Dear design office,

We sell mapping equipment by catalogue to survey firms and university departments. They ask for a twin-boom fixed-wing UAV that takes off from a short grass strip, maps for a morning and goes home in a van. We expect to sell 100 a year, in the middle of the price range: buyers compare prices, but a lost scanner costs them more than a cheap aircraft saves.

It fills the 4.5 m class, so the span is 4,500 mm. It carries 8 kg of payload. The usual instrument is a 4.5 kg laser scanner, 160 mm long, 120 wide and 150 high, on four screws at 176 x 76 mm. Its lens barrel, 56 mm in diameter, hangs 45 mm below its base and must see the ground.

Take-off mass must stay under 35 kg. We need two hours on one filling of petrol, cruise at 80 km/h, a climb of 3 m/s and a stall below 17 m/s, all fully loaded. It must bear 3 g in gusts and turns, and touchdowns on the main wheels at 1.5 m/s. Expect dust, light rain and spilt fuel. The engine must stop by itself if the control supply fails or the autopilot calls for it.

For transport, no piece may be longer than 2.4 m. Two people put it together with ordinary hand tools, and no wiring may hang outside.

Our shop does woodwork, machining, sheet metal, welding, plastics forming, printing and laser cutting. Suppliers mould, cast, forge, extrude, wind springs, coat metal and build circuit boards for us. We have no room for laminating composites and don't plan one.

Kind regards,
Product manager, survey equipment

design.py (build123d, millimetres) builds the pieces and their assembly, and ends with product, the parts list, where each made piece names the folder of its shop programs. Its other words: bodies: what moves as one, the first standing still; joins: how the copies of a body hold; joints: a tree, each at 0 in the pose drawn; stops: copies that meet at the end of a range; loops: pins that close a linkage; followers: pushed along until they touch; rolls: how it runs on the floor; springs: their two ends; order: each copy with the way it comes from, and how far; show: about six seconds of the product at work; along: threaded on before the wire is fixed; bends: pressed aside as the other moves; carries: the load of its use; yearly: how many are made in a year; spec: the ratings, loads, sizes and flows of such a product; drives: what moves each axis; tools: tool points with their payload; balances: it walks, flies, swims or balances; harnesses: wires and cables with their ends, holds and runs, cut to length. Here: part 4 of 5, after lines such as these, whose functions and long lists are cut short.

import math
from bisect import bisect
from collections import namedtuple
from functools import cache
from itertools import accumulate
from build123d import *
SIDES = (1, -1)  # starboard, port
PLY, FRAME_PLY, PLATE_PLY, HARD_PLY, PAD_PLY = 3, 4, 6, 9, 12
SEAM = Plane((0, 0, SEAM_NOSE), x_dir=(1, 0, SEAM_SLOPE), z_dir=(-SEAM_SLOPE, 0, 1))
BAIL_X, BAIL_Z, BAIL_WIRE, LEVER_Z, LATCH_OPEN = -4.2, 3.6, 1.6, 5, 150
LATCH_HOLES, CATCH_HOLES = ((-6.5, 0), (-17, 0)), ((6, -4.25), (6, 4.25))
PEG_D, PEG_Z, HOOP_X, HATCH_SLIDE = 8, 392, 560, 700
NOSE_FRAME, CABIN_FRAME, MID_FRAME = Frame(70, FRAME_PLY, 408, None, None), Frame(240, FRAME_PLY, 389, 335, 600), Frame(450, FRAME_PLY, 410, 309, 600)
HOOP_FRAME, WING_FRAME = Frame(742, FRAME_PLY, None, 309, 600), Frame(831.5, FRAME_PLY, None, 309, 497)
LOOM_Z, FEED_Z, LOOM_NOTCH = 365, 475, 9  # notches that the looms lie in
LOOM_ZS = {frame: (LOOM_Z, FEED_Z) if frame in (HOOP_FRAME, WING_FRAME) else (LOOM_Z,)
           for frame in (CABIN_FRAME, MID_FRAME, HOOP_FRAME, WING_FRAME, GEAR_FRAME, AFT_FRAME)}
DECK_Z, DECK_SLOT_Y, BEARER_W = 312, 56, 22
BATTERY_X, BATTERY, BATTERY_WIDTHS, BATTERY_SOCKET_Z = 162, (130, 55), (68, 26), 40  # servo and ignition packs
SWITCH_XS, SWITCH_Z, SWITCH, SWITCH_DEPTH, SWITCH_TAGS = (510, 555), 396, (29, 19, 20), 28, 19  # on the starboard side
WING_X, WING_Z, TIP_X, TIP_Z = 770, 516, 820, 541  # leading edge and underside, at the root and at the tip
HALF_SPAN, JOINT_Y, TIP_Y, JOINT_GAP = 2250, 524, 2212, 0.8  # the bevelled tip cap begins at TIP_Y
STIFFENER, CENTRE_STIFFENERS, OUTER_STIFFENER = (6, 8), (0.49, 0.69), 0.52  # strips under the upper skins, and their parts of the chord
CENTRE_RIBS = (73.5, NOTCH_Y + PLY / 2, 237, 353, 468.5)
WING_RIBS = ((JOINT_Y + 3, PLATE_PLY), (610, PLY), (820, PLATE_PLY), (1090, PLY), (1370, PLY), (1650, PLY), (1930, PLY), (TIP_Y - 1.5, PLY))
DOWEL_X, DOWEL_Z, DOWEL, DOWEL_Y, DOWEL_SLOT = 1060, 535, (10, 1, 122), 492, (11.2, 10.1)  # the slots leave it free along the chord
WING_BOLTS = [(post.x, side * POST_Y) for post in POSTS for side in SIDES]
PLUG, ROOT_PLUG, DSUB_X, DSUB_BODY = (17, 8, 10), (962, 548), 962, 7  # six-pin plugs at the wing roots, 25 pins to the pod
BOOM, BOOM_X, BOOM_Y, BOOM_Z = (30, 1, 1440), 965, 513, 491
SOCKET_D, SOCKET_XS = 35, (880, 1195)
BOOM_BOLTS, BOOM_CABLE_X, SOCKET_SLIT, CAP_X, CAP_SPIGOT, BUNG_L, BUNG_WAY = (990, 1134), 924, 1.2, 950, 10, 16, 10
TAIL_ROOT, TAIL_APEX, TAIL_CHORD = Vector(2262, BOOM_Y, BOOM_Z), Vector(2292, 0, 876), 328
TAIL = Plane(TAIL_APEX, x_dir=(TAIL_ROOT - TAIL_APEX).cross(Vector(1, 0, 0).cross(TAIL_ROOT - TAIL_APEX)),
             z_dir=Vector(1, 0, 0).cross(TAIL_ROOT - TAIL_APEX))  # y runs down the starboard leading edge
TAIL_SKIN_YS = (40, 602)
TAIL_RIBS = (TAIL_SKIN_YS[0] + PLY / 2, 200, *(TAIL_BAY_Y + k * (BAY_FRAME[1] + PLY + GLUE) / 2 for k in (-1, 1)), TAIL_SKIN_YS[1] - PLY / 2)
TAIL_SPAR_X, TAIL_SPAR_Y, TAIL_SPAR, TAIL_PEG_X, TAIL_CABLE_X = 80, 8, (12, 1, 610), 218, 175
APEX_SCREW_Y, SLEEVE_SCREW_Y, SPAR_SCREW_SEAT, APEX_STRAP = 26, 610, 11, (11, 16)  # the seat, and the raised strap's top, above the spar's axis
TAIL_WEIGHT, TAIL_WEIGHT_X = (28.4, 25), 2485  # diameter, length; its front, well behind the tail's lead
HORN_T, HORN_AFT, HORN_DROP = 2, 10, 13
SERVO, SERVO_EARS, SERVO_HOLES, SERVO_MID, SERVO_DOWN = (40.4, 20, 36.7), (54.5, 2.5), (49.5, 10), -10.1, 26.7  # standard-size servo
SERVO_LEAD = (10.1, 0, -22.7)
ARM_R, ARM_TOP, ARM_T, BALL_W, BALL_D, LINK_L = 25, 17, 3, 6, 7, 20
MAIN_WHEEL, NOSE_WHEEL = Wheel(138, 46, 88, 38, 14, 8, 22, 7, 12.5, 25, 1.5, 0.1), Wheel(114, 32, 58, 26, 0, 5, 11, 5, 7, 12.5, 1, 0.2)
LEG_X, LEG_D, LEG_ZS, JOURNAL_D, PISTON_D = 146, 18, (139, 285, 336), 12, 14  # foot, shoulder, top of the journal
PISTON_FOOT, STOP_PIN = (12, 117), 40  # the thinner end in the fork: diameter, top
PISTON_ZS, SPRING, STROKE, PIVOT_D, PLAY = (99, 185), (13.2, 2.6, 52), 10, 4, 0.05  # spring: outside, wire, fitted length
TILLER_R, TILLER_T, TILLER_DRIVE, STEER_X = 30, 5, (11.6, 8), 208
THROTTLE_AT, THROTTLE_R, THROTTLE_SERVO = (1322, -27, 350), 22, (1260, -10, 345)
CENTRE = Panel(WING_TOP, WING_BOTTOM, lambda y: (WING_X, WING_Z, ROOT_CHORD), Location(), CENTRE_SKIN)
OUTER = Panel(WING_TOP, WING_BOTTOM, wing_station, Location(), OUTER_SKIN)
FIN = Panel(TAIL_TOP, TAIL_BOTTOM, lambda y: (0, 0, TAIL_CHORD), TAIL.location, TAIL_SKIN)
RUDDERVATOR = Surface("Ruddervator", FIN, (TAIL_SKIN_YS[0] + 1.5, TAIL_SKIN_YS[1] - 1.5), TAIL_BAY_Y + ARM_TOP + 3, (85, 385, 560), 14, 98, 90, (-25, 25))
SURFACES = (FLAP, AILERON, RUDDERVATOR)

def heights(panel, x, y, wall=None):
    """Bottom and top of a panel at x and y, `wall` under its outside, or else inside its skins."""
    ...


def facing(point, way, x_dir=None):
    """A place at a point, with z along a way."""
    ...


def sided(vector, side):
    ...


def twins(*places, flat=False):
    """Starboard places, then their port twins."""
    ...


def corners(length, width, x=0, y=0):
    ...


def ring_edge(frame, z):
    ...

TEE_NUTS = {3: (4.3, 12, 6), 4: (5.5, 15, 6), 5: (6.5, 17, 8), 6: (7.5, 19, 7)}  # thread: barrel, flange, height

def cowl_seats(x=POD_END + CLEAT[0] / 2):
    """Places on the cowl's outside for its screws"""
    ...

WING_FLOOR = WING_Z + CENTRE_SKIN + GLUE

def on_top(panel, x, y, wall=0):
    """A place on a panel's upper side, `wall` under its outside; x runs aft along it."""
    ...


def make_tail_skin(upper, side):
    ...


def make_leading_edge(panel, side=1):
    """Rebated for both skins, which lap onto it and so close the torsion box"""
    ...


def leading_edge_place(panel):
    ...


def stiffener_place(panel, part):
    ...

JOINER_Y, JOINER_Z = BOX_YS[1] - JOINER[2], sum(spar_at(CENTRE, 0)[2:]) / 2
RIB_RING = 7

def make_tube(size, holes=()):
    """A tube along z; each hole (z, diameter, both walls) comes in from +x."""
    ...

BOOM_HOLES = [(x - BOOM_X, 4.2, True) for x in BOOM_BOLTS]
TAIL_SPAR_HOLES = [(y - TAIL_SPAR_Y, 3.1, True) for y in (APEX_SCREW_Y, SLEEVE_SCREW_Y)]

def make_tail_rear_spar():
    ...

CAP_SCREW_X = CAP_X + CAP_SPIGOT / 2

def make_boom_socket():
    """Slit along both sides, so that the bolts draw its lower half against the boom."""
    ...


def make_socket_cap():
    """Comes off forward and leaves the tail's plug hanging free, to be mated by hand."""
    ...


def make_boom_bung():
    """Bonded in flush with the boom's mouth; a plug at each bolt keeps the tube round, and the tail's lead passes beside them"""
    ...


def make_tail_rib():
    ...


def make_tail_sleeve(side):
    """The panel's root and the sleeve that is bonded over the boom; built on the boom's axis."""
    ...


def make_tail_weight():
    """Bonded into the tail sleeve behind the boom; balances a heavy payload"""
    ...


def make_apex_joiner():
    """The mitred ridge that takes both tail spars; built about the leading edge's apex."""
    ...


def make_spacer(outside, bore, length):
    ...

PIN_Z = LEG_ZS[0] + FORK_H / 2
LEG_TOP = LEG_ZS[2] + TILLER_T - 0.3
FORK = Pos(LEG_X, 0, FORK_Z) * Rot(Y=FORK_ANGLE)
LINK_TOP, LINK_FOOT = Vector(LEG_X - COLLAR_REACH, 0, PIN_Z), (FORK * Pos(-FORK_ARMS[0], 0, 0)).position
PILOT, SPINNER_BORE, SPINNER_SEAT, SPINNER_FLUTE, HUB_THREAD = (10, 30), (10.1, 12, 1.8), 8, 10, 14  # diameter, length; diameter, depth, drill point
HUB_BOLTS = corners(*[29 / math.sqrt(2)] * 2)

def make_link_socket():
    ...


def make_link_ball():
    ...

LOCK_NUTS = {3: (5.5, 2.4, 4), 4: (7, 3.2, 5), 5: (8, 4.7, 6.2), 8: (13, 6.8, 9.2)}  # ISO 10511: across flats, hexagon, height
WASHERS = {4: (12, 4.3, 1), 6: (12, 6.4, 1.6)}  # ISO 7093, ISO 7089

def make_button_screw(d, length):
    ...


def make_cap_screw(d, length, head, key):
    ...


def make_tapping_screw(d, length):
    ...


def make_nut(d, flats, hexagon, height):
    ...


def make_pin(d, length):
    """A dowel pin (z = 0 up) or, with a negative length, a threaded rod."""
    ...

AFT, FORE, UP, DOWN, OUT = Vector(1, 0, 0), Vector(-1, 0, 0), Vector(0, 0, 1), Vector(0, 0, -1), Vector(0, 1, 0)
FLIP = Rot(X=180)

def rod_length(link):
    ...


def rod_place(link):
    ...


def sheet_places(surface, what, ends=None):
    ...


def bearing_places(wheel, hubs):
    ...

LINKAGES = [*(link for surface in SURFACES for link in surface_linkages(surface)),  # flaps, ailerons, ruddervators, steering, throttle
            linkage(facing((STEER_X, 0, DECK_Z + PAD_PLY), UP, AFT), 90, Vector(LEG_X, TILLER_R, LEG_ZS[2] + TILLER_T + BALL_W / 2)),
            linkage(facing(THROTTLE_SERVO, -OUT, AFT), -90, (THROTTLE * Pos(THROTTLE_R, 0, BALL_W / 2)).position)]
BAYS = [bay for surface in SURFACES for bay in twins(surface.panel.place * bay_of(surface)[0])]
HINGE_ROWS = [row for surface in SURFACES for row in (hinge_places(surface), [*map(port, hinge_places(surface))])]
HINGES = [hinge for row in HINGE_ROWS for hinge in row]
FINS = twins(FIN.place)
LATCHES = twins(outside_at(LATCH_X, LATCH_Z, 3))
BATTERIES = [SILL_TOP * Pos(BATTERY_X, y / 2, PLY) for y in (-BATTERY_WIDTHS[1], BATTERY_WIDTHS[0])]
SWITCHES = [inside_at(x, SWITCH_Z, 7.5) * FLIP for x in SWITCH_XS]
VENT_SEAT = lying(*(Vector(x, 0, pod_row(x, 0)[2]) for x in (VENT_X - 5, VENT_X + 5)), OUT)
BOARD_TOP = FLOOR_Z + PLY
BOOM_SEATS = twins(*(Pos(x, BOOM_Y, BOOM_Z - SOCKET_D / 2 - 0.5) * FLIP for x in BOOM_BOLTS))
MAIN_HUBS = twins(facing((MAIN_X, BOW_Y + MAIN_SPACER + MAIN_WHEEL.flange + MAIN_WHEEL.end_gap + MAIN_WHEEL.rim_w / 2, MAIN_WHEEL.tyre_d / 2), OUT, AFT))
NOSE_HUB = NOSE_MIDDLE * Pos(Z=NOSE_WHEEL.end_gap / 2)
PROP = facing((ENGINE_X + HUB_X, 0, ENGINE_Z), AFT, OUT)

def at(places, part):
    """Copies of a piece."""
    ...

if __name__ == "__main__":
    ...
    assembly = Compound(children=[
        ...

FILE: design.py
        *at([link.servo * Pos(x, y, SERVO_EARS[1]) for link in LINKAGES for x, y in corners(*SERVO_HOLES, SERVO_MID)], make_tapping_screw(2.9, 9.5)),  # Servo screw
        *at([ball for link in LINKAGES for ball in link[2:]], make_link_socket()),  # Link socket
        *at([ball for link in LINKAGES for ball in link[2:]], make_link_ball()),  # Link ball
        *at([link.near * Pos(Z=BALL_W / 2) for link in LINKAGES] + [link.far * Pos(Z=BALL_W / 2) for link in LINKAGES[6:]], make_button_screw(3, 10)),  # Link screw
        *at([link.far * Pos(Z=BALL_W / 2) for link in LINKAGES[:6]], make_button_screw(3, 16)),  # Horn screw
        *at([link.far * Pos(Z=-BALL_W / 2 - HORN_T) * FLIP for link in LINKAGES[:6]], make_nut(3, *LOCK_NUTS[3])),  # Horn nut
        *at([ball * facing((LINK_L, 0, 0), AFT, OUT) for link in LINKAGES for ball in link[2:]], make_nut(3, 5.5, 2.4, 2.4)),  # Rod nut
        *at(map(rod_place, LINKAGES[0:2]), make_pin(3, -rod_length(LINKAGES[0]))),  # Flap rod
        *at(map(rod_place, LINKAGES[2:4]), make_pin(3, -rod_length(LINKAGES[2]))),  # Aileron rod
        *at(map(rod_place, LINKAGES[4:6]), make_pin(3, -rod_length(LINKAGES[4]))),  # Ruddervator rod
        rod_place(LINKAGES[6]) * make_pin(3, -rod_length(LINKAGES[6])),  # Steering rod-1
        rod_place(LINKAGES[7]) * make_pin(3, -rod_length(LINKAGES[7])),  # Throttle rod-1

        *at(twins(Pos(0, BOOM_Y, BOOM_Z)), make_boom_socket()),  # Boom socket
        *at(twins(Pos(0, BOOM_Y, BOOM_Z)), make_socket_cap()),  # Socket cap
        *at(twins(Pos(CAP_SCREW_X, BOOM_Y, BOOM_Z - SOCKET_D / 2) * FLIP), make_tapping_screw(2.2, 9.5)),  # Socket cap screw
        *at(BOOM_SEATS, make_spacer(*WASHERS[4])),  # Boom washer
        *at([seat * Pos(Z=WASHERS[4][2]) for seat in BOOM_SEATS], make_cap_screw(4, 55, 7, 3)),  # Boom bolt
        *at(twins(facing((BOOM_X, BOOM_Y, BOOM_Z), AFT, DOWN)), make_tube(BOOM, BOOM_HOLES)),  # Boom
        *at(twins(facing((BOOM_X, BOOM_Y, BOOM_Z), AFT, DOWN)), make_boom_bung()),  # Boom bung
        Pos(0, BOOM_Y, BOOM_Z) * make_tail_sleeve(1),  # Tail sleeve right-1
        Pos(0, -BOOM_Y, BOOM_Z) * make_tail_sleeve(-1),  # Tail sleeve left-1
        *at(twins(facing((TAIL_WEIGHT_X, BOOM_Y, BOOM_Z), AFT, DOWN)), make_tail_weight()),  # Tail weight
        Pos(TAIL_APEX) * make_apex_joiner(),  # Apex joiner-1
        *at(twins(FIN.place * Pos(TAIL_SPAR_X, APEX_SCREW_Y, SPAR_SCREW_SEAT)), make_tapping_screw(2.9, 25)),  # Apex screw
        *at(twins(FIN.place * Pos(TAIL_SPAR_X, SLEEVE_SCREW_Y, SPAR_SCREW_SEAT)), make_tapping_screw(2.9, 25)),  # Sleeve screw
        *at(twins(leading_edge_place(FIN)), make_leading_edge(FIN)),  # Tail leading edge
        FINS[0] * make_tail_skin(True, 1),  # Tail outer skin-1
        FINS[1] * Pos(Y=-sum(TAIL_SKIN_YS)) * make_tail_skin(True, 1),  # Tail outer skin-2
        FINS[0] * make_tail_skin(False, 1),  # Tail inner skin right-1
        FINS[1] * make_tail_skin(False, -1),  # Tail inner skin left-1
        *at(twins(*(FIN.place * Pos(Y=y) for y in TAIL_RIBS)), make_tail_rib()),  # Tail rib
        *at(twins(FIN.place * facing((TAIL_SPAR_X, TAIL_SPAR_Y, 0), OUT, UP)), make_tube(TAIL_SPAR, TAIL_SPAR_HOLES)),  # Tail spar
        *at(sheet_places(RUDDERVATOR, "fixed spar", TAIL_SKIN_YS), make_tail_rear_spar()),  # Tail rear spar
    ])


# ---------------------------------------------------------------- the product

HANDS = ("right", "left")
WHITE = "#dfe2ec paint"


def each(piece, count):
    return [f"{piece}-{n + 1}" for n in range(count)]


def nth(piece, index, count=1):
    """The copies of a piece in the index-th of several like sub-assemblies, which have `count` each."""
    return each(piece, (index + 1) * count)[-count:]


def ones(pieces, index=0):
    return [f"{piece}-{index + 1}" for piece in pieces.split(", ")]


def made(material, finish, pieces):
    return {piece: {"folder": piece.lower().replace(" ", "_"), "material": material, "finish": finish} for piece in pieces.split(", ")}


def unit(name, material, finish, grams, **more):
    return {"bought": name, "material": material, "finish": finish, "grams": grams, **more}


def thread(d, pitch, start, end, male=False):
    return {"male": male, "d": d, "pitch": pitch, "from": start, "to": end}


SERVO_NAME = "hobby servo standard 60 g, digital, 180 deg, 2 N m, 6.6 V, with aluminium arm"
ENGINE_NAME = "petrol motor, 60 cc two-stroke opposed twin aero engine, 5 kW, with carburettor, silencers and crank sensor"
LATCH_NAME = "toggle latch 40 x 15, wire bail, M2.5 studs, 200 N"
PIECES = {  # the paint is a two-pack polyurethane, which petrol doesn't attack
    **made("ABS", WHITE, "Pod half right, Pod half left, Hatch"),
    **made("ABS", "white plastic", "Nose keel strip, Cabin keel strip, Aft keel strip"),
    **made("PC", WHITE, "Cowl half right, Cowl half left"),
    **made("plywood", WHITE, "Centre upper skin, Centre lower skin, Wing upper skin right, Wing upper skin left, Wing lower skin right, Wing lower skin left, "
           "Tail outer skin, Tail inner skin right, Tail inner skin left, Flap upper skin, Flap lower skin, Aileron upper skin, Aileron lower skin, "
           "Ruddervator upper skin, Ruddervator lower skin"),
    **made("PA12", WHITE, "Shoulder fairing, Belly boss, Cowl blister right, Cowl blister left, Wing tip right, Wing tip left, Wing servo cover right, "
           "Wing servo cover left, Boom socket, Socket cap, Tail sleeve right, Tail sleeve left, Apex joiner"),
    **made("PA12", "black plastic", "Hatch nose, Tail servo cover right, Tail servo cover left, Throttle bracket, Receiver stand, Boom bung"),
    **made("plywood", "plywood", "Hatch hoop, Nose frame, Cabin frame, Mid frame, Hoop frame, Wing frame, Undercarriage frame, Aft frame, "
           "Nose deck, Wing seat, Wing bearer, Payload tray, Payload shelf, Avionics tray, Tank tray, Battery tray, Centre web, Centre rear spar, Notch rib, "
           "Nose rib, Centre rib, End rib, Notch wall, Wing mounting plate, Boom plate, Boom rib, Wing web, Joiner web, Wing rib B, Wing rib C, "
           "Wing rib D, Wing rib E, Wing rib F, Wing rib G, Wing rib H, Flap servo frame, Aileron servo frame, Ruddervator servo frame, Tail rib"),
    **made("plywood", "dark grey paint", "Sill, Firewall"),  # the firewall's coat keeps fuel out
    **made("plywood", WHITE, "Wing rib A, Wing rear spar, Tail rear spar, Flap spar, Aileron spar, Ruddervator spar, Flap root rib, Flap tip rib, "
           "Aileron root rib, Aileron tip rib, Ruddervator rib"),
    **made("spruce", WHITE, "Centre leading edge, Wing leading edge right, Wing leading edge left, Tail leading edge"),
    **made("spruce", "spruce", "Stringer, Centre lower cap, Wing spar cap, Upper cradle, Lower cradle, Centre stiffener, Wing stiffener"),
    **made("beech", "beech", "Centre upper cap, Cowl cleat, Bow pad, Front wing post, Rear wing post, Flap hinge block, Aileron hinge block, Ruddervator hinge block"),
    **made("foam", "black foam", "Tank pad, Autopilot pad"),
    **made("rubber NR", "black rubber", "Lens sleeve"),
    **made("aluminium 7075-T6", "#26282c paint", "Boom"),
    **made("aluminium 7075-T6", "#a9adb5 paint", "Main bow"),
    **made("aluminium 7075-T6", "aluminium", "Joiner sleeve, Wing joiner, Locating tube, Tail spar, Nose leg, Leg collar, Nose fork, Drag link, "
           "Main bearing spacer, Main axle spacer"),
    **made("aluminium 6061-T6", "aluminium", "Main hub, Nose hub, Nose bearing spacer, Nose axle spacer, "
           "Engine standoff, Spinner, Tiller, Flap horn, Aileron horn, Ruddervator horn"),
    **made("stainless steel 303", "stainless steel", "Nose piston, Tail weight"),
    **made("spring steel", "blackened steel", "Nose spring"),
    **made("acetal (POM)", "black plastic", "Steering bush"),
    **made("FR4", "green plastic", "Distribution board"),
    **{piece: {"bought": size} for piece, size in {
        "Cowl screw": "TAPPING 2.9x16", "Tray screw": "TAPPING 2.9x13", "Firewall screw": "TAPPING 2.9x13", "Servo screw": "TAPPING 2.9x9.5",
        "Cover screw": "TAPPING 2.2x6.5", "Apex screw": "TAPPING 2.9x25", "Sleeve screw": "TAPPING 2.9x25", "Board screw": "ISO7380 M3x16",
        "Link screw": "ISO7380 M3x10", "Horn screw": "ISO7380 M3x16", "Bush screw": "ISO7380 M4x30", "Pivot screw": "ISO7380 M4x25",
        "Tiller screw": "ISO7380 M4x10", "Lock screw": "ISO7380 M4x20", "Boom bolt": "ISO4762 M4x55", "Engine bolt": "ISO7380 M5x60",
        "Nose axle bolt": "ISO7380 M5x55", "Bow bolt": "ISO7380 M6x60", "Front wing bolt": "ISO4762 M6x65", "Rear wing bolt": "ISO4762 M6x35",
        "Latch nut": "ISO4032 M2.5", "Board nut": "ISO10511 M3", "Horn nut": "ISO10511 M3", "Bush nut": "ISO10511 M4", "Pivot nut": "ISO10511 M4",
        "Nose axle nut": "ISO7040 M5", "Main axle nut": "ISO7040 M8", "Stop pin": f"ISO2338 4x{STOP_PIN}", "Rod nut": "ISO4032 M3",
        "Wing washer": "ISO7089 M6", "Hinge screw": "WOOD 2x8", "Hub bolt": "ISO4762 M5x40", "Battery tray screw": "TAPPING 2.9x9.5",
        "Shelf screw": "ISO7380 M3x12", "Payload screw": "TAPPING 2.9x19", "Socket cap screw": "TAPPING 2.2x9.5"}.items()},
    "Catch screw": {"bought": "ISO7380 M2.5x5", "finish": "nickel"},
    "Main axle bolt": {"bought": "ISO4762 M8x55", "material": "steel, class 10.9", "finish": "nickel"},  # tightened to 20 N m, so that the spacers share its bending
    **{f"{name} rod": {"bought": f"ROD M3x{rod_length(LINKAGES[k])}"} for name, k in (("Flap", 0), ("Aileron", 2), ("Ruddervator", 4), ("Steering", 6), ("Throttle", 7))},
    **{f"Tee nut M{d}": unit(f"tee nut M{d} x {height}, steel", "mild steel", "zinc steel", d - 2.4, threads=[thread(d, pitch, [0, 0, 1.2 - height], [0, 0, 1.2])])
       for (d, (_, _, height)), pitch in zip(TEE_NUTS.items(), (0.5, 0.7, 0.8, 1))},
    **{f"{name} bearing {ring} ring": unit(f"flanged ball bearing {size}", "bearing steel", "steel", grams)
       for name, size, masses in (("Main", "F608ZZ 8 x 22 x 7", (9.3, 4)), ("Nose", "F685ZZ 5 x 11 x 5", (1.6, 0.6))) for ring, grams in zip(("outer", "inner"), masses)},
    "Main tyre": unit("air-cushion tyre 5.5 inch, 138 x 46, 70 Shore A", "rubber NR", "black rubber", 170),
    "Nose tyre": unit("air-cushion tyre 4.5 inch, 114 x 32, 70 Shore A", "rubber NR", "black rubber", 105),
    **{f"{name} washer": unit("large washer ISO 7093 M4", "stainless steel", "stainless steel", 0.8) for name in ("Tiller", "Boom", "Bush")},
    "Lock insert": unit("threaded insert for wood M4 x 8, hexagon socket 4, flanged", "zinc alloy", "zinc", 0.8, threads=[thread(4, 0.7, [0, 0, -6.8], [0, 0, -1.8])]),
    "Blanking plug": unit("low blanking plug for a 13 mm hole", "silicone", "#dfe2ec plastic", 0.4),
    "Seam seal": unit("sponge strip 1.5 x 1.5, self-adhesive", "foam", "grey foam", 0.3),
    "Board spacer": unit("nylon spacer 6 x 3.2 x 6", "PA6", "white plastic", 0.2),
    "Latch base": unit(LATCH_NAME, "steel", "nickel", 2.2, threads=[thread(2.5, 0.45, [x, y, 0], [x, y, -6], True) for x, y in LATCH_HOLES]),
    "Latch lever": unit(LATCH_NAME, "steel", "nickel", 3),
    "Latch bail": unit(LATCH_NAME, "spring steel", "nickel", 0.9, flexible=True),
    "Latch catch": unit("catch plate for toggle latch 40, 15 wide, 250 N", "steel", "nickel", 1.1),
    "Servo": unit(SERVO_NAME, "PA6-GF30", "black plastic", 58.8),
    "Servo output": unit(SERVO_NAME, "aluminium", "aluminium", 4, threads=[thread(3, 0.5, [ARM_R, 0, ARM_TOP], [ARM_R, 0, ARM_TOP - ARM_T])]),
    "Link socket": unit("ball link M3, nylon with brass ball", "PA6", "black plastic", 0.6, threads=[thread(3, 0.5, [LINK_L, 0, 0], [7, 0, 0])]),
    "Link ball": unit("ball link M3, nylon with brass ball", "brass", "brass", 1.1),
    "Fixed hinge leaf": unit("pinned nylon hinge 44 x 20", "PA6", "white plastic", 0.9),
    "Moving hinge leaf": unit("pinned nylon hinge 44 x 20", "PA6", "white plastic", 0.7),
    "Engine": unit(ENGINE_NAME, "aluminium", "aluminium", 1450),
    "Crankshaft": unit(ENGINE_NAME, "steel", "steel", 350, threads=[thread(5, 0.8, [x, y, 0], [x, y, -HUB_THREAD]) for x, y in HUB_BOLTS]),
    "Throttle lever": unit(ENGINE_NAME, "steel", "zinc steel", 8, threads=[thread(3, 0.5, [THROTTLE_R, 0, 0], [THROTTLE_R, 0, -ARM_T])]),
    "Ignition unit": unit("twin capacitor-discharge ignition, 4.8 to 8.4 V, 0.8 A, with screened leads", "aluminium", "aluminium", 190),
    "Propeller": unit("pusher propeller 23 x 10 inch, beech", "beech", "beech", 170),
    "Fuel tank": unit("fuel tank 4.2 L, blow-moulded, with clunk and three nipples", "HDPE", "white plastic", 270),
    "Vent pipe": unit("bulkhead fuel vent M6 with 35 mm stand pipe, for 3 mm hose", "brass", "nickel", 7, threads=[thread(6, 0.75, [0, 0, 0], [0, 0, -8], True)]),
    "Filler valve": unit("self-sealing petrol filler valve M10, FKM seals, for 3 mm hose", "brass", "nickel", 10, threads=[thread(10, 1, [0, 0, 0], [0, 0, -14], True)]),
    "Tank strap": unit("hook-and-loop strap 20 x 600", "fabric", "black fabric", 9),
    "Battery strap": unit("hook-and-loop strap 20 x 400", "fabric", "black fabric", 6),
    "Servo battery": unit("LiFePO4 battery pack 2S, 6.6 V, 16 Ah, with protection board, thermistor and XT60 socket", "PVC", "blue plastic", 920),
    "Ignition battery": unit("LiFePO4 battery pack 2S, 6.6 V, 6 Ah, with protection board, thermistor and XT30 socket", "PVC", "blue plastic", 350),
    "Switch": unit("toggle switch, on-off, 24 V 25 A, M12 bush", "PA6", "chrome", 30, threads=[thread(12, 1, [0, 0, 11], [0, 0, 0], True)]),
    **{f"{name} nut": unit(f"panel nut M{d} x {pitch}", "brass", "chrome", 1.2, threads=[thread(d, pitch, [0, 0, 0], [0, 0, 2.5])])
       for name, d, pitch in (("Switch", 12, 1), ("Filler", 10, 1), ("Vent", 6, 0.75))},
    "Autopilot": unit("autopilot with gyros, accelerometers and barometer, 5 V 1.5 W", "ABS", "black plastic", 50),
    "Satellite receiver": unit("GNSS receiver with compass and patch aerial, 5 V 0.3 W", "ABS", "black plastic", 32),
    "Radio": unit("control and telemetry radio 900 MHz with built-in aerial, 5 V 0.6 W", "ABS", "black plastic", 24),
    "Wing plug": unit("D-sub 25 plug, solder cups", "steel", "zinc steel", 11),
    "Pod socket": unit("D-sub 25 socket, solder cups", "steel", "zinc steel", 12),
    "Joint socket": unit("MPX 6-pin socket, solder cups", "PA6", "green plastic", 2),
    "Joint plug": unit("MPX 6-pin plug, solder cups", "PA6", "green plastic", 2),
    "Payload": unit("survey laser scanner with camera and its own battery", "aluminium", "dark grey paint", 4500, prop=True),
}
PIECES["Nose leg"]["threads"] = [thread(4, 0.7, [0, 0, LEG_TOP], [0, 0, LEG_TOP - 12])]
PIECES["Tiller"]["threads"] = [thread(3, 0.5, [0, TILLER_R, TILLER_T], [0, TILLER_R, 0])]

AXES = [*(f"{hand} {surface.name.lower()}" for surface in SURFACES for hand in HANDS), "steering", "throttle"]  # in the order of LINKAGES
RODS = [*(rod_copy for surface in SURFACES for rod_copy in each(f"{surface.name} rod", 2)), "Steering rod-1", "Throttle rod-1"]
RING_FRAMES = ones("Cabin frame, Mid frame, Hoop frame, Wing frame, Undercarriage frame, Aft frame")


def surface_copies(k):
    """Lower skin, upper skin, spar, and the ribs with the horn, of the k-th control surface."""
    name, i = SURFACES[k // 2].name, k % 2
    ribs = nth("Ruddervator rib", i, 2) if k > 3 else ones(f"{name} root rib, {name} tip rib", i)
    return *ones(f"{name} lower skin, {name} upper skin, {name} spar", i), ribs + ones(f"{name} horn", i)


def panel_skins(k):
    """Lower and upper skin of the panel that carries the k-th control surface."""
    hand = HANDS[k % 2]
    return (f"Tail inner skin {hand}-1", f"Tail outer skin-{k % 2 + 1}") if k > 3 else (f"Wing lower skin {hand}-1", f"Wing upper skin {hand}-1")


def wing_ribs(i):
    return [f"Wing rib {letter}-{i + 1}" for letter in "ABCDEFGH"]


def centre_ribs(i):
    """One side's ribs ahead of the centre spar, and behind it."""
    return ones("Notch rib", i) + nth("Nose rib", i, len(CENTRE_RIBS) - 2), nth("Centre rib", i, len(CENTRE_RIBS))


def tail_ribs(i):
    return nth("Tail rib", i, len(TAIL_RIBS))


def hinge_copies(k, moving):
    """Leaves, screws and blocks on the fixed or the moving side of the k-th control surface's hinge line."""
    count, last = len(HINGE_ROWS[k]), sum(map(len, HINGE_ROWS[:k + 1]))
    return (each("Moving hinge leaf" if moving else "Fixed hinge leaf", last)[-count:], each("Hinge screw", last + moving * len(HINGES))[-count:],
            nth(f"{SURFACES[k // 2].name} hinge block", 2 * (k % 2) + moving, count))


def servo_frame(k):
    return ones(f"{SURFACES[k // 2].name} servo frame", k % 2)


def z_of(place):
    return Plane(place).z_dir


def bodies():
    moving = {
        "steering": ones("Nose leg, Nose spring, Leg collar, Stop pin, Tiller, Tiller washer, Tiller screw, Pivot screw, Pivot nut") + ["Link ball-14", "Link screw-9"],
        "piston": ["Nose piston-1"],
        "drag link": ["Drag link-1"],
        "fork": ones("Nose fork, Nose bearing spacer, Nose axle bolt, Nose axle nut") + each("Nose bearing inner ring", 2) + each("Nose axle spacer", 2)
        + each("Pivot screw", 3)[1:] + each("Pivot nut", 3)[1:],
        "nose wheel": ones("Nose hub, Nose tyre") + each("Nose bearing outer ring", 2),
        **{f"{hand} wheel": ones("Main hub, Main tyre", i) + nth("Main bearing outer ring", i, 2) for i, hand in enumerate(HANDS)},
        "hatch": ones("Hatch, Hatch nose, Hatch hoop") + each("Latch catch", 2) + each("Catch screw", 4) + nth("Latch nut", 1, 2) + nth("Latch nut", 3, 2),
        **{f"{hand} {name}": ones(piece, i) for i, hand in enumerate(HANDS) for name, piece in (("latch", "Latch lever"), ("bail", "Latch bail"))},
        "propeller": ones("Crankshaft, Propeller, Spinner") + each("Hub bolt", 4),
        "throttle": ["Throttle lever-1", "Link ball-16", "Link screw-10"]}
    for k, name in enumerate(AXES):
        near, far = nth("Link ball", k, 2)
        moving[f"{name} servo"] = [*ones("Servo output, Link screw", k), near]
        moving[f"{name} rod"] = [RODS[k], *nth("Link socket", k, 2), *nth("Rod nut", k, 2)]
        if k < 6:
            (*sheets, ribs), (leaves, screws, blocks) = surface_copies(k), hinge_copies(k, True)
            moving[name] = [*sheets, *ribs, far, *ones("Horn screw, Horn nut", k), *leaves, *screws, *blocks]
    return {"airframe": ["Undercarriage frame-1"], **moving}


def hinge(name, on, point, axis, **more):
    return {"name": name, "type": "hinge", "on": on, "moves": name, "at": point, "axis": axis, **more}


def joints():
    """Control surfaces go down for positive angles."""
    found = [
        hinge("steering", "airframe", (LEG_X, 0, DECK_Z), UP, range=[-30, 30]),
        {"name": "suspension", "type": "slide", "on": "steering", "moves": "piston", "at": (LEG_X, 0, PIN_Z), "axis": UP, "range": [0, STROKE]},
        hinge("fork", "piston", FORK.position, OUT),
        hinge("drag link", "steering", LINK_TOP, OUT),
        hinge("nose wheel", "fork", bearing_places(NOSE_WHEEL, [NOSE_HUB])[0].position, OUT),
        *(hinge(f"{hand} wheel", "airframe", bearing_places(MAIN_WHEEL, [hub])[0].position, OUT) for hand, hub in zip(HANDS, MAIN_HUBS)),
        hinge("propeller", "airframe", PROP.position, AFT),
        hinge("throttle", "airframe", THROTTLE_AT, OUT, range=[-37.5, 37.5]),
        *(hinge(AXES[k], "airframe", HINGE_ROWS[k][1].position, Plane(HINGE_ROWS[k][1]).y_dir, range=SURFACES[k // 2].throw) for k in range(6))]
    for i, (hand, latch) in enumerate(zip(HANDS, LATCHES)):
        found += [hinge(f"{hand} latch", "airframe", (latch * Pos(Z=LEVER_Z)).position, Plane(latch).y_dir, range=[0, LATCH_OPEN], holds_by=ones("Latch bail, Latch catch", i)),
                  hinge(f"{hand} bail", f"{hand} latch", (latch * Pos(BAIL_X, 0, BAIL_Z)).position, Plane(latch).y_dir, range=[-LATCH_OPEN, 7])]
    found.append({"name": "hatch", "type": "slide", "on": "airframe", "moves": "hatch", "at": (NOSE_FRAME.x, 0, PEG_Z), "axis": -SEAM.x_dir, "range": [0, HATCH_SLIDE],
                  "after": {f"{hand} latch": LATCH_OPEN for hand in HANDS}, "holds_by": ones("Latch bail, Latch catch"),
                  "comes_out": True, "lifts_off": True})  # it slides forward on the sills, and can be lifted away once it is off its peg
    for name, link in zip(AXES, LINKAGES):
        found += [hinge(f"{name} servo", "airframe", (link.servo * Pos(Z=ARM_TOP / 2)).position, z_of(link.servo)),
                  hinge(f"{name} rod", f"{name} servo", link.near.position, z_of(link.servo))]
    return found

def joins():
    """Bonds are of epoxy, and of solvent cement between two like plastics. Joiner, locating tube and root plugs are bonded with the wing plugged on."""
    found = []

    def join(these, those, how="glue"):
        found.extend([a, b, how] for a in these for b in those)

    halves, sills, keel = ones("Pod half right, Pod half left"), each("Sill", 2), ones("Nose keel strip, Cabin keel strip, Aft keel strip")
    join(sills, RING_FRAMES)
    join(each("Stringer", 2), RING_FRAMES[:-1])
    join(halves, RING_FRAMES + keel + ones("Nose frame, Nose deck, Wing seat, Firewall, Shoulder fairing, Belly boss, Lens sleeve"))
    join(halves[:1], halves[1:])
    join(ones("Cowl half right"), ones("Cowl half left"))  # along the crown only: the band springs open at the keel to come off
    join(ones("Nose deck"), ones("Nose frame, Cabin frame"))
    join(ones("Wing seat"), ones("Wing frame, Undercarriage frame, Aft frame, Firewall, Pod socket"))
    join(each("Wing bearer", 2), ones("Wing seat, Wing frame, Undercarriage frame"))
    join(ones("Firewall"), sills + each("Cowl cleat", 6))
    join(nth("Tee nut M6", 3, 2), ones("Wing seat"), "press")  # tee nuts hold by their prongs and inserts by their outer thread
    join(nth("Tee nut M6", 4, 2), ones("Payload tray"), "press")
    join(each("Tee nut M5", 4), ones("Firewall"), "press")
    join(each("Lock insert", 2), ones("Centre lower cap"), "press")
    join(ones("Hatch"), ones("Hatch nose, Hatch hoop"))
    join(ones("Tank pad"), ones("Tank tray"))
    join(each("Tank strap", 2), ones("Fuel tank, Tank tray"), "tie")  # the straps close by hook and loop
    join(ones("Battery strap"), ones("Servo battery, Ignition battery, Battery tray"), "tie")
    join(ones("Avionics tray"), ones("Autopilot pad, Receiver stand, Radio"))  # the electronic units stick on with mounting tape
    join(ones("Satellite receiver"), ones("Receiver stand"))
    join(ones("Autopilot"), ones("Autopilot pad"))
    join(ones("Stop pin"), ones("Leg collar, Nose leg"), "press")
    join(ones("Nose hub"), ones("Nose tyre") + each("Nose bearing outer ring", 2), "press")

    skins, caps, webs = ones("Centre lower skin, Centre upper skin"), ones("Centre lower cap, Centre upper cap"), each("Centre web", 2)
    join(caps, webs + each("Joiner sleeve", 2))
    join(skins, ones("Centre rear spar, Notch wall") + each("Centre leading edge", 2))
    join(skins[:1], [caps[0], skins[1], *ones("Wing mounting plate"), *each("Front wing post", 2), *each("Boom plate", 2), *each("Boom socket", 2)])
    join(skins[1:], [caps[1], *each("Centre stiffener", 2), *each("Boom rib", 2)])
    join(skins[1:], each("Blanking plug", 4), "press")
    join(ones("Wing mounting plate"), [webs[1], *ones("Wing plug, Centre rear spar"), *each("Rear wing post", 2)])
    join(each("Front wing post", 2), [webs[0], *ones("Notch wall")])
    join(ones("Notch wall"), each("Notch rib", 2))
    for i, hand in enumerate(HANDS):
        (ahead, behind), ribs, outer_caps, box_webs = centre_ribs(i), wing_ribs(i), nth("Wing spar cap", i, 2), nth("Joiner web", i, 2)
        join([halves[i]], ones("Sill, Seam seal", i))
        join(nth("Tee nut M3", i, 2), [sills[i]], "press")
        join(ones("Bow pad", i), [RING_FRAMES[4 + i]])
        join(nth("Tee nut M6", i, 2), ones("Bow pad", i), "press")
        join(ones("Tee nut M6", 4 + i), ones("Wing bearer", i), "press")
        join([f"Cowl half {hand}-1"], [f"Cowl blister {hand}-1"])
        join(ones("Main hub", i), ones("Main tyre", i) + nth("Main bearing outer ring", i, 2), "press")

        join(ahead, [*skins, webs[0], *ones("Centre leading edge", i)])
        join(behind, [*skins, webs[1], *ones("Centre rear spar"), *each("Centre stiffener", 2)])
        join(ones("End rib", i), skins + caps + webs + ones("Centre rear spar") + ones("Joiner sleeve, Joint socket, Boom plate, Centre leading edge", i))
        join(behind[:1], ones("Wing mounting plate") + ones("Rear wing post", i))
        join(ones("Boom plate", i), behind[-1:] + ones("Boom rib", i))
        join(nth("Tee nut M4", i, 2), ones("Boom plate", i), "press")
        join(ones("Boom bung", i), ones("Boom", i))

        cradles = ones("Lower cradle, Upper cradle", i)
        join(ribs, [*panel_skins(i), *ones("Wing rear spar", i)])
        join(ribs[:1] + ribs[2:], [*outer_caps, f"Wing leading edge {hand}-1"])
        join(ones("Wing web", i), ribs[2:] + outer_caps)
        join(ones("Wing stiffener", i), [*ribs[1:-1], panel_skins(i)[1]])
        join([f"Wing leading edge {hand}-1", *ones("Wing rear spar", i)], panel_skins(i))
        for cap, skin, cradle in zip(outer_caps, panel_skins(i), cradles):
            join([cap], [skin, cradle])
        join(box_webs, [*outer_caps, *cradles, ribs[0], ribs[2]])
        join(box_webs[1:], [ribs[1]])
        join(ones("Wing joiner", i), cradles + ribs[:1])
        join(ones("Locating tube", i), ribs[:2])
        join(ones("Joint plug", i), ribs[:1])
        join(servo_frame(i) + servo_frame(2 + i), [outer_caps[0], *ones("Wing rear spar", i)])
        join([f"Wing tip {hand}-1"], ribs[-1:])

        join(tail_ribs(i), [*panel_skins(4 + i), *ones("Tail spar, Tail rear spar, Tail leading edge", i)])
        join(ones("Tail rear spar, Tail leading edge", i), panel_skins(4 + i))
        join(servo_frame(4 + i), tail_ribs(i)[2:4])
        join([f"Tail sleeve {hand}-1"], [tail_ribs(i)[-1], *ones("Tail spar, Boom, Tail weight", i)])
    for k in range(6):
        (lower, upper, spar, ribs), (fixed_lower, fixed_upper) = surface_copies(k), panel_skins(k)
        join(ribs, [lower, upper, spar])
        join([spar], [lower, upper])
        join([lower], [upper])  # along the trailing edge
        join(servo_frame(k), [fixed_lower])
        for moving, skin, bearer in ((True, upper, [spar]), (False, fixed_upper, ones("Tail rear spar" if k > 3 else "Wing rear spar", k % 2))):
            leaves, _, blocks = hinge_copies(k, moving)
            join(blocks, bearer)
            join(leaves, [skin])
    return found


def put(copies, way=None, travel=60):
    step = {"put": [copies] if isinstance(copies, str) else list(copies)}
    return step if way is None else {**step, "from": way, "travel": travel}


def group(name, *steps):
    return {"group": name, "steps": list(steps)}


def servo_steps(k, way):
    return [put(ones("Servo, Servo output", k), way), put(nth("Servo screw", k, 4), z_of(LINKAGES[k].servo), 30)]


def pushrod_steps(k):
    link, name = LINKAGES[k], f"{AXES[k]} pushrod"
    ends = [put(ones(pieces, 2 * k + n), -Plane(ball).x_dir, 20) for n, ball in enumerate(link[2:]) for pieces in ("Rod nut", "Link socket, Link ball")]
    far = [put(ones("Horn screw", k), z_of(link.servo), 20), put(ones("Horn nut", k), -z_of(link.servo), 10)] if k < 6 else [put(f"Link screw-{k + 3}", z_of(link.servo), 20)]
    return [group(name, put(RODS[k]), *ends), put("@" + name, z_of(link.servo), 12), put(ones("Link screw", k), z_of(link.servo), 20), *far]


def bay_steps(k):
    cover = f"Tail servo cover {HANDS[k % 2]}-1" if k > 3 else f"Wing servo cover {HANDS[k % 2]}-{k // 2 + 1}"
    return [group(f"{AXES[k]} bay", put(cover), *servo_steps(k, Plane(LINKAGES[k].servo).y_dir * -SIDES[k % 2])),
            put(f"@{AXES[k]} bay", -z_of(BAYS[k])), put(nth("Cover screw", k, 4), -z_of(BAYS[k]), 20)]


def surface_steps(k):
    """The surface is hung with both upper skins off, so that the hinges can be screwed to their blocks."""
    (lower, upper, spar, ribs), frame = surface_copies(k), Plane(HINGE_ROWS[k][0])
    (fixed, fixed_screws, fixed_blocks), (moving, screws, blocks) = hinge_copies(k, False), hinge_copies(k, True)
    return [put(fixed_blocks, frame.z_dir - frame.x_dir * 0.4, 30), *(put(pair, frame.z_dir, 20) for pair in zip(fixed, moving)), put(fixed_screws, frame.z_dir, 20),
            group(AXES[k], put(spar), put(ribs + blocks, frame.x_dir), put(lower, Plane(LINKAGES[k].servo).x_dir - z_of(BAYS[k]) * 0.2, 130)),
            put("@" + AXES[k], frame.x_dir, 40), put(screws, frame.z_dir, 20), put(upper, frame.z_dir if k > 3 else UP), *pushrod_steps(k)]


def wheel_steps(name, i, hub):
    rings = [ones(f"{name} bearing outer ring, {name} bearing inner ring", 2 * i + n) for n in (0, 1)]
    return [put(f"{name} hub-{i + 1}"), put(f"{name} tyre-{i + 1}", z_of(hub)), put(rings[0], z_of(hub), 30),
            put(f"{name} bearing spacer-{i + 1}", -z_of(hub), 40), put(rings[1], -z_of(hub), 30)]


def pod_steps():
    """The plywood frame is glued up, and the two halves are bonded round it."""
    steps = [put("Wing seat-1"), put(each("Wing bearer", 2), DOWN, 30), put(nth("Tee nut M6", 1, 4), DOWN, 30), put("Pod socket-1", UP, 20)]
    for i, (name, way) in enumerate((("front gear frame", AFT), ("rear gear frame", FORE))):
        steps += [group(name, put(ones("Bow pad", i)), put(nth("Tee nut M6", i, 2), UP, 20), put(RING_FRAMES[4 + i], -way, 30)), put("@" + name, DOWN, 30)]
    steps += [
        put(each("Stringer", 2), FORE, 20),
        *(put(copy, FORE, frame.x - CABIN_FRAME.x + 20) for copy, frame in zip(RING_FRAMES[3::-1], (WING_FRAME, HOOP_FRAME, MID_FRAME, CABIN_FRAME))),
        group("nose deck", put("Nose deck-1"), put("Steering bush-1", DOWN), put(each("Bush washer", 4), UP, 30), put(each("Bush screw", 4), UP, 50),
              put(each("Bush nut", 4), DOWN, 40), *servo_steps(6, UP)),
        put("@nose deck", FORE), put("Nose frame-1", FORE),
        group("firewall", put("Firewall-1"), put(each("Tee nut M5", 4), FORE, 20), put(each("Cowl cleat", 6), AFT, 30),
              put(ones("Ignition unit, Throttle bracket"), AFT), put(each("Firewall screw", 4), AFT), *servo_steps(7, -OUT)),
        put("@firewall", AFT), put(ones("Nose keel strip, Cabin keel strip, Lens sleeve"), DOWN, 30)]
    for i, (side, hand) in enumerate(zip(SIDES, HANDS)):
        fittings = ([put("Aft keel strip-1", UP, 20), put(each("Switch", 2), -OUT, 40), put(each("Switch nut", 2), OUT, 40)] if side > 0 else
                    [put("Filler valve-1", -OUT, 30), put("Filler nut-1", OUT, 30)])
        steps += [group(f"{hand} sill", put(ones("Sill", i)), put(nth("Tee nut M3", i, 2), -SEAM.z_dir, 20)), put(f"@{hand} sill", OUT * side, 80),
                  group(f"{hand} pod half", put(f"Pod half {hand}-1"), put(ones("Latch base, Latch lever", i), OUT * side, 20),
                        put(nth("Latch nut", 2 * i, 2), OUT * -side, 20), *fittings),
                  put(f"@{hand} pod half", OUT * side, 140)]
    return [*steps, put("Vent pipe-1", z_of(VENT_SEAT), 30), put("Vent nut-1", -z_of(VENT_SEAT), 30),
            put("Shoulder fairing-1", UP), put("Belly boss-1", DOWN), put(each("Seam seal", 2), SEAM.z_dir, 10)]


def gear_steps():
    steps = [put("Main bow-1", DOWN), put(each("Bow bolt", 4), DOWN, 70)]
    for i, (hand, hub) in enumerate(zip(HANDS, MAIN_HUBS)):
        steps += [group(f"{hand} wheel", *wheel_steps("Main", i, hub), put(ones("Main axle bolt", i), z_of(hub), 80), put(ones("Main axle spacer", i), -z_of(hub), 40)),
                  put(f"@{hand} wheel", z_of(hub)), put(ones("Main axle nut", i), -z_of(hub), 20)]
    return [*steps,
            group("nose wheel", *wheel_steps("Nose", 0, NOSE_HUB), put("Nose axle spacer-1", -OUT, 20), put("Nose axle spacer-2", OUT, 20)),
            group("nose gear", put("Nose leg-1"), put("Nose spring-1", DOWN, 110), put("Nose piston-1", DOWN), put("Leg collar-1", DOWN), put("Stop pin-1", -OUT, 40),
                  put("Nose fork-1", DOWN), put("Drag link-1", FORE, 30), put(each("Pivot screw", 3), -OUT, 40), put(each("Pivot nut", 3), OUT, 30),
                  put("@nose wheel", Plane(FORK).x_dir, 80), put("Nose axle bolt-1", -OUT), put("Nose axle nut-1", OUT, 20)),
            put("@nose gear", DOWN, 110), put("Tiller-1", UP, 30), put("Tiller washer-1", UP, 30), put("Tiller screw-1", UP, 30), *pushrod_steps(6)]


def equipment_steps():
    return [
        group("engine", put(ones("Engine, Crankshaft, Throttle lever")), put(each("Engine bolt", 4), AFT, 200), put(each("Engine standoff", 4), FORE, 70)),
        put("@engine", AFT, 100), *pushrod_steps(7),
        group("tank", put("Tank tray-1"), put("Tank pad-1", UP), put("Fuel tank-1", UP), {"put": each("Tank strap", 2), "in_place": "wound"}),
        {"put": ["@tank"], "path": [[-7, 0, 0], [0, 0, 2], [-441, 0, 0], [0, 0, 280]]}, put(each("Tray screw", 2), UP, 260),
        group("avionics", put("Avionics tray-1"), put(each("Board spacer", 4) + ones("Autopilot pad, Receiver stand, Radio"), UP),
              put(ones("Autopilot, Satellite receiver, Distribution board"), UP), put(each("Board screw", 4), UP), put(each("Board nut", 4), DOWN)),
        {"put": ["@avionics"], "path": [[0, 0, 140], [-60, 0, 120]]}, put(each("Tray screw", 6)[2:], UP, 150),
        group("batteries", put("Battery tray-1"), put("Servo battery-1", SEAM.z_dir), put("Ignition battery-1", SEAM.z_dir, 80), {"put": ["Battery strap-1"], "in_place": "wound"}),
        put("@batteries", SEAM.z_dir), put("Payload shelf-1", SEAM.z_dir, 150),
        put(each("Battery tray screw", 4) + each("Shelf screw", 4), SEAM.z_dir, 80),
        group("payload tray", put("Payload tray-1"), put(nth("Tee nut M6", 4, 2), DOWN, 20)),
        put("@payload tray", UP, 160), put("Payload-1", UP, 220), put(each("Payload screw", 4), UP, 180)]


def centre_wing_steps():
    (right_ahead, right_behind), (left_ahead, left_behind) = centre_ribs(0), centre_ribs(1)
    steps = [put("Centre lower cap-1"), put(each("Lock insert", 2), DOWN, 20), put(each("Joiner sleeve", 2), UP), put("Centre upper cap-1", UP),
             put("Centre web-1", FORE), put("Centre web-2", AFT), put(right_ahead + left_ahead + each("Front wing post", 2), FORE), put(right_behind + left_behind, AFT),
             put("Centre rear spar-1", DOWN), put(ones("Wing mounting plate, Notch wall") + each("Boom plate", 2), DOWN, 70),
             put(each("Tee nut M4", 4) + each("Boom rib", 2) + each("Rear wing post", 2) + ["Wing plug-1"], UP),
             *(put(ones("Centre stiffener", n), z_of(stiffener_place(CENTRE, part)), 20) for n, part in enumerate(CENTRE_STIFFENERS))]
    for i, side in enumerate(SIDES):
        steps += [put(ones("End rib", i), OUT * side), put(ones("Joint socket", i), OUT * side, 20)]
    return [*steps, put(each("Centre leading edge", 2), FORE), put("Centre lower skin-1", DOWN), put(each("Boom socket", 2), DOWN), put("Centre upper skin-1", UP)]


def outer_wing_steps(i):
    out, ribs, (lower, upper), caps, webs = OUT * SIDES[i], wing_ribs(i), panel_skins(i), nth("Wing spar cap", i, 2), nth("Joiner web", i, 2)
    return [put(ones("Wing web", i)), put(ribs[2:-1], UP), put(caps[0], DOWN), *(put(copy, UP) for copy in ones("Lower cradle, Wing joiner, Upper cradle", i)),
            put(caps[1], UP), put(webs[0], FORE), put(webs[1], AFT), put(ribs[1], AFT), put(ribs[0], -out, JOINT_Y - JOINER_Y + 20), put(ribs[-1], out),
            put(ones("Wing rear spar", i), AFT, 120), put(ones("Locating tube, Joint plug", i), -out, DOWEL[2]), put(f"Wing leading edge {HANDS[i]}-1", FORE),
            put(ones("Wing stiffener", i), sided(z_of(stiffener_place(OUTER, OUTER_STIFFENER)), 0), 20), put(servo_frame(i) + servo_frame(2 + i), DOWN, 20),
            put(lower, DOWN), *bay_steps(i), *bay_steps(2 + i), *surface_steps(i), *surface_steps(2 + i), put(upper, UP), put(f"Wing tip {HANDS[i]}-1", out)]


def tail_panel_steps(i):
    k, fin, (inner, outer) = 4 + i, Plane(FINS[i]), panel_skins(4 + i)
    down = fin.y_dir * SIDES[i]
    return [put(ones("Tail spar", i)), *(put(rib, down, TAIL_SPAR[2] + 20 - y) for rib, y in zip(tail_ribs(i), TAIL_RIBS)),
            put(ones("Tail rear spar", i), fin.x_dir), put(ones("Tail leading edge", i), -fin.x_dir), put(servo_frame(k), -fin.z_dir, 20), put(inner, -fin.z_dir),
            put(f"Tail sleeve {HANDS[i]}-1", down), put(ones("Sleeve screw", i), fin.z_dir, 40),
            put(ones("Tail weight", i), FORE, 290), put(ones("Boom", i), FORE, 180), put(ones("Boom bung", i), FORE, 190), *bay_steps(k), *surface_steps(k), put(outer, fin.z_dir)]


def order():
    """Machine screws that have no lock nut go in with threadlocker, and each hose is wired onto its barbs."""
    return [
        *pod_steps(), *gear_steps(), *equipment_steps(),
        group("centre wing", *centre_wing_steps()), put("@centre wing", UP, 80), put(each("Wing washer", 4), UP, 30),
        put(each("Front wing bolt", 2) + each("Rear wing bolt", 2), UP, 90), *(put(ones("Blanking plug", n), z_of(on_top(CENTRE, *bolt)), 10) for n, bolt in enumerate(WING_BOLTS)),
        *(step for i, (side, hand) in enumerate(zip(SIDES, HANDS)) for step in (
            put(f"Cowl half {hand}-1", OUT * side, 130), put(f"Cowl blister {hand}-1", AFT * 0.3 + OUT * side + UP * 0.6),
            *(put(screw, sided(z_of(seat), side), 20) for screw, seat in zip(nth("Cowl screw", i, 3), cowl_seats())))),
        put("Propeller-1", AFT), put("Spinner-1", AFT), put(each("Hub bolt", 4), AFT, 80),
        *(group(f"{hand} tail panel", *tail_panel_steps(i)) for i, hand in enumerate(HANDS)),
        group("tail", put("Apex joiner-1"), *(step for i, hand in enumerate(HANDS) for step in (
            put(f"@{hand} tail panel", Plane(FINS[i]).y_dir * SIDES[i]), put(ones("Apex screw", i), z_of(FINS[i]), 40)))),
        put("@tail", AFT, 260), put(each("Boom washer", 4), DOWN, 20), put(each("Boom bolt", 4), DOWN, 70),
        put(each("Socket cap", 2), FORE, 80), put(each("Socket cap screw", 2), DOWN, 20),
        *(step for i, hand in enumerate(HANDS) for step in (group(f"{hand} wing", *outer_wing_steps(i)), put(f"@{hand} wing", OUT * SIDES[i], 320))),
        put(each("Lock screw", 2), DOWN, 30),
        group("hatch", put("Hatch-1"), put("Hatch hoop-1", DOWN, 160), {"put": ["Hatch nose-1"], "path": [[20, 0, 0], [0, 0, -120]]},
              *(step for i, side in enumerate(SIDES) for step in (
                  put(ones("Latch catch", i), OUT * side, 20), put(nth("Catch screw", i, 2), OUT * side, 20), put(nth("Latch nut", 2 * i + 1, 2), OUT * -side, 20)))),
        {"put": ["@hatch"], "path": [SEAM.x_dir * -12, [0, 0, 220]]}, {"put": each("Latch bail", 2), "in_place": "opened"}]


# ---------------------------------------------------------------- wiring and fuel lines
# VBAT: servo battery, 6.6 V, 5.4 A, through Switch-1 (25 A) to J1 of the distribution board, which makes of it:
#   V_SERVO1 to V_SERVO8 (a 4 A fuse each, 0.6 A): flap, aileron and ruddervator servos by wing feed, centre loom, and wing or tail loom;
#     steering and throttle servos by looms of their own along the port side
#   +5V (step-down converter that needs 5.1 V, behind its own fuse, 0.5 A): the autopilot, which feeds and reads the satellite receiver and the radio
# VIGN: ignition battery, 6.6 V, 0.8 A, through Switch-2, a 2 A fuse and the contact of the board's relay to the ignition, by a screened cable along the
#   starboard side. Its return, IGN_GND, meets GND nowhere; the spark leads' screens earth the ignition to the engine.
# Currents are steady ones; a stalled servo takes about 2.7 A, which its wires, plugs and fuse bear, and all eight 22 A for moments.
# Each servo has its driver and position sensor inside, and takes PWM1 to PWM8 from the autopilot. The ignition reads the crank sensor.
# The engine stops when Switch-2 is off or the autopilot drops ENGINE_ON.

SERVO_AMPS, IGNITION_AMPS, MAIN_AMPS = 0.6, 0.8, 5.4
PWM_NETS = [*(f"PWM{k + 1}" for k in range(len(AXES))), "ENGINE_ON", "GND"]
POWER_NETS = ["+5V", "VBAT_SENSE", "POWER_GOOD", "GND"]
LOOM_X, BOOM_PLUG_X = 938, 946
SERVO_PLUGS = [  # side, the plug's place to starboard, the loom's way out of it, the length and way of the servo's lead
    *((side, (1000, 870, 536), -OUT, 80, (1045, 912, 536), (1030, 895, 536)) for side in SIDES),
    *((side, (975, 1700, 545), -OUT, 50, (990, 1738, 547)) for side in SIDES),
    *((side, TAIL.from_local_coords((188, 425, -1)), TAIL.y_dir, 45) for side in SIDES),
    (-1, (STEER_X, DECK_SLOT_Y, 332), UP, 85, (232, 14, 302), (218, 48, 306)),
    (-1, (1260, 14, 316), FORE, 55)]


def servo_nets(k):
    return PWM_NETS[k], f"V_SERVO{k + 1}", "GND"


def servo_wires(k, start, start_pin, end, end_pin=1):
    return [[net, f"{start}.{start_pin + n}", f"{end}.{end_pin + n}", f"AWG22 silicone {colour}", SERVO_AMPS if n else 0.01]
            for n, (net, colour) in enumerate(zip(servo_nets(k), ("orange", "red", "brown")))]


def wire_end(copy, by, point, out, **more):
    return {"on": copy, "by": by, "at": point, "out": out, **more}


def board_end(ref, **more):
    return {"board": "Distribution board-1", "ref": ref, "keyed": "like plugs are labelled and marked in colour", **more}


def servo_end(k):
    lead = Plane(LINKAGES[k].servo * Pos(SERVO_LEAD))
    return wire_end(f"Servo-{k + 1}", "lead", lead.origin, lead.x_dir, row=lead.y_dir, pitch=1.8)


def servo_plug(k, loom_end=None):
    """Where the k-th servo's own lead plugs into its loom, which has the slack to follow it out of the bay."""
    side, point, out, *_ = SERVO_PLUGS[k]
    return {"by": "Dupont 3", "at": sided(point, side), "out": sided(-out if loom_end else out, side), "row": AFT if k < 7 else OUT, "keyed": "labelled",
            "mates": loom_end or f"{AXES[k].capitalize()} servo lead.plug"}


def servo_lead(k, after, loom_end):
    side, _, _, *way = SERVO_PLUGS[k]
    return harness(f"{AXES[k].capitalize()} servo lead", after, {"servo": servo_end(k), "plug": servo_plug(k, loom_end)},
                   {}, [["servo", *way, "plug"]], side, wires=servo_wires(k, "plug", 1, "servo"))


def cups_end(copy, cups, out):
    """Wires soldered into a connector's cups; like numbers lie in line on the two halves of a pair."""
    return wire_end(copy, "solder", sum(cups, Vector()) / len(cups), out, pins={str(n): cup for n, cup in enumerate(cups, 1)})


def root_end(copy, side, way):
    """The back of an MPX connector at a wing root, inboard (-1) or outboard (1) of the joint."""
    return cups_end(copy, [Vector(ROOT_PLUG[0] + x, side * (JOINT_Y + way * PLUG[2]), ROOT_PLUG[1] + z) for x in (-4.5, 0, 4.5) for z in (-1.75, 1.75)], OUT * side * way)


def dsub_end(copy, z, out, side):
    return cups_end(copy, [Vector(DSUB_X + 1.42 * (-1) ** n, side * 2.77 * (12 - n) / 2, z) for n in range(9)], out)


def boom_plug(side, out, mate):
    """A latching pair under the boom socket's cap."""
    return {"by": "Micro-Fit 3", "at": (BOOM_PLUG_X, side * BOOM_Y, BOOM_Z), "out": out, "row": OUT, "mates": mate, "fitted_in_place": True}


def glued(copy, point, along):
    return {"by": "glue", "on": copy, "at": point, "along": along}


def in_notch(frame, z, side, bundle):
    copy = RING_FRAMES[list(LOOM_ZS).index(frame)]
    return glued(copy, (frame.x + frame.t / 2, side * (ring_edge(frame, z) + 0.7 * LOOM_NOTCH - bundle / 2), z), AFT)


def harness(name, after, ends, holds, runs, side=1, cover=None, **contents):
    """The runs' points are given to starboard."""
    runs = [[sided(stop, side) if isinstance(stop, (tuple, Vector)) else stop for stop in run] for run in runs]
    return {"name": name, "after": after, "ends": ends, "holds": holds, "runs": [{"via": run, "cover": cover} if cover else run for run in runs], **contents}


def side_harnesses(i):
    """From the board to the flap, aileron and ruddervator of one side. The feed is soldered while the pod's frame is still open."""
    side, hand = SIDES[i], HANDS[i].title()

    def in_rib(copy, panel, y, bundle):
        return glued(copy, (LOOM_X, side * y, heights(panel, LOOM_X, y, RIB_RING)[0] + bundle / 2 + 0.2), OUT * side)

    def in_fin(*points):
        return [TAIL.from_local_coords(point) for point in points]

    yield harness(
        f"{hand} wing feed", "Hoop frame-1", {"board": board_end(f"J{4 + i}", after="@avionics"), "wing": dsub_end("Pod socket-1", WING_Z - DSUB_BODY, DOWN, side)},
        {"hoop": in_notch(HOOP_FRAME, FEED_Z, side, 6), "frame": in_notch(WING_FRAME, FEED_Z, side, 6)},
        [["board", 200, (685, 45, 410), (715, 76, 468), "hoop", 95, "frame", 175, (872, 58, 486), (905, 25, 488), (950, 12, 486), "wing"]], side, "braid",
        wires=[wire for n in range(3) for wire in servo_wires(i + 2 * n, "board", 3 * n + 1, "wing", 3 * n + 1)])
    yield harness(
        f"{hand} centre loom", f"Boom socket-{i + 1}",
        {"pod": dsub_end("Wing plug-1", WING_FLOOR + PLATE_PLY + DSUB_BODY, UP, side), "wing": root_end(f"Joint socket-{i + 1}", side, -1),
         "boom": boom_plug(side, FORE, f"{hand} tail loom.boom")},
        {f"rib{n}": in_rib(rib, CENTRE, y, 6) for n, (rib, y) in enumerate(zip(centre_ribs(i)[1][1:], CENTRE_RIBS[1:]))},
        [["pod", 135, (958, 30, 553), (948, 75, 540), "rib0", 120, "rib1", 120, "rib2", 120, "rib3", 60, "wing"],
         ["rib3", 105, (934, 497, 535), (BOOM_CABLE_X, BOOM_Y, 526), (BOOM_CABLE_X - 2, BOOM_Y, 500), "boom"]], side,
        wires=servo_wires(i, "pod", 1, "wing") + servo_wires(i + 2, "pod", 4, "wing", 4) + servo_wires(i + 4, "pod", 7, "boom"))
    yield harness(
        f"{hand} wing loom", f"@{AXES[2 + i]} bay", {"root": root_end(f"Joint plug-{i + 1}", side, 1), "flap": servo_plug(i), "aileron": servo_plug(i + 2)},
        {f"rib{n}": in_rib(wing_ribs(i)[n], OUTER, WING_RIBS[n][0], 5 if n < 3 else 3.6) for n in range(1, 5)},
        [["root", 90, "rib1", 218, "rib2", 170, (935, 880, 536), (960, 885, 536), (975, 838, 536), "flap"],
         ["rib2", 278, "rib3", 288, "rib4", 440, (1010, 1440, 541), (925, 1530, 542), (990, 1610, 543), (985, 1650, 545), "aileron"]], side, "ties",
        wires=servo_wires(i, "root", 1, "flap") + servo_wires(i + 2, "root", 4, "aileron"))
    yield harness(
        f"{hand} tail loom", f"@{AXES[4 + i]} bay", {"boom": boom_plug(side, AFT, f"{hand} centre loom.boom"), "servo": servo_plug(i + 4)},
        {"rib": glued(tail_ribs(i)[-1], sided(*in_fin((TAIL_CABLE_X, TAIL_RIBS[-1], -6)), side), sided(TAIL.y_dir, side))},
        [["servo", 225, *in_fin((180, 460, 0), (115, 520, 0), (172, 580, -4)), "rib", 1640, *in_fin((TAIL_CABLE_X - 3, 630, -2)),
          *((x, BOOM_Y - BUNG_WAY, BOOM_Z) for x in (BOOM_X + BOOM[2], *BOOM_BOLTS[::-1])), "boom"]], side, "twisted",
        wires=servo_wires(i + 4, "boom", 1, "servo"))
    for k, end in zip((i, i + 2, i + 4), ("wing loom.flap", "wing loom.aileron", "tail loom.servo")):
        yield servo_lead(k, f"@{AXES[k]} bay", f"{hand} {end}")


def nose_looms():
    packs = [Plane(place * Pos(BATTERY[0] / 2, 0, BATTERY_SOCKET_Z)) for place in BATTERIES]
    ends, wires = {"main": board_end("J1"), "spark": board_end("J8")}, []
    for n, (name, piece, plug, net, back, size, amps) in enumerate((("main", "Servo", "XT60", "VBAT", "GND", 14, MAIN_AMPS),
                                                                    ("spark", "Ignition", "XT30", "VIGN", "IGN_GND", 20, IGNITION_AMPS))):
        ends[f"{name} pack"] = wire_end(f"{piece} battery-1", plug, packs[n].origin, packs[n].x_dir, row=OUT)
        ends[f"{name} switch"] = wire_end(f"Switch-{n + 1}", "solder", (SWITCHES[n] * Pos(Z=-SWITCH_DEPTH)).position, -OUT, row=AFT, pitch=SWITCH_TAGS)
        wires += [[net, f"{name} pack.2", f"{name} switch.1", f"AWG{size} silicone red", amps], [net, f"{name} switch.2", f"{name}.2", f"AWG{size} silicone red", amps],
                  [back, f"{name} pack.1", f"{name}.1", f"AWG{size} silicone black", amps]]
    yield harness(
        "Nose loom", "@batteries", ends,
        {"mid": in_notch(MID_FRAME, LOOM_Z, 1, 7), "packs": {"at": (310, 80, LOOM_Z), "along": AFT}, "fan": {"at": (560, 56, 358), "along": AFT}},
        [["main pack", 175, (250, 10, 428), (256, 68, 392), "packs", 152, "mid", 120, "fan"], ["spark pack", 135, (246, 50, 428), (262, 76, 398), "packs"],
         ["mid", 110, (492, 52, 388), "main switch"], ["fan", 100, (532, 46, 376), (548, 54, 396), "spark switch"],
         ["fan", 90, (603, 34, 374), "main"], ["fan", 95, (615, 54, 368), "spark"]], wires=wires)
    yield harness(
        "Steering loom", "@batteries", {"out": board_end("J6"), "servo": servo_plug(6)},
        {"cabin": in_notch(CABIN_FRAME, LOOM_Z, -1, 3.6), "mid": in_notch(MID_FRAME, LOOM_Z, -1, 3.6), "tray": glued("Avionics tray-1", (570, -66, BOARD_TOP + 2), AFT)},
        [["servo", 64, "cabin", 218, "mid", 140, "tray", 110, (630, 58, 352), "out"]], -1, "twisted", wires=servo_wires(6, "out", 1, "servo"))
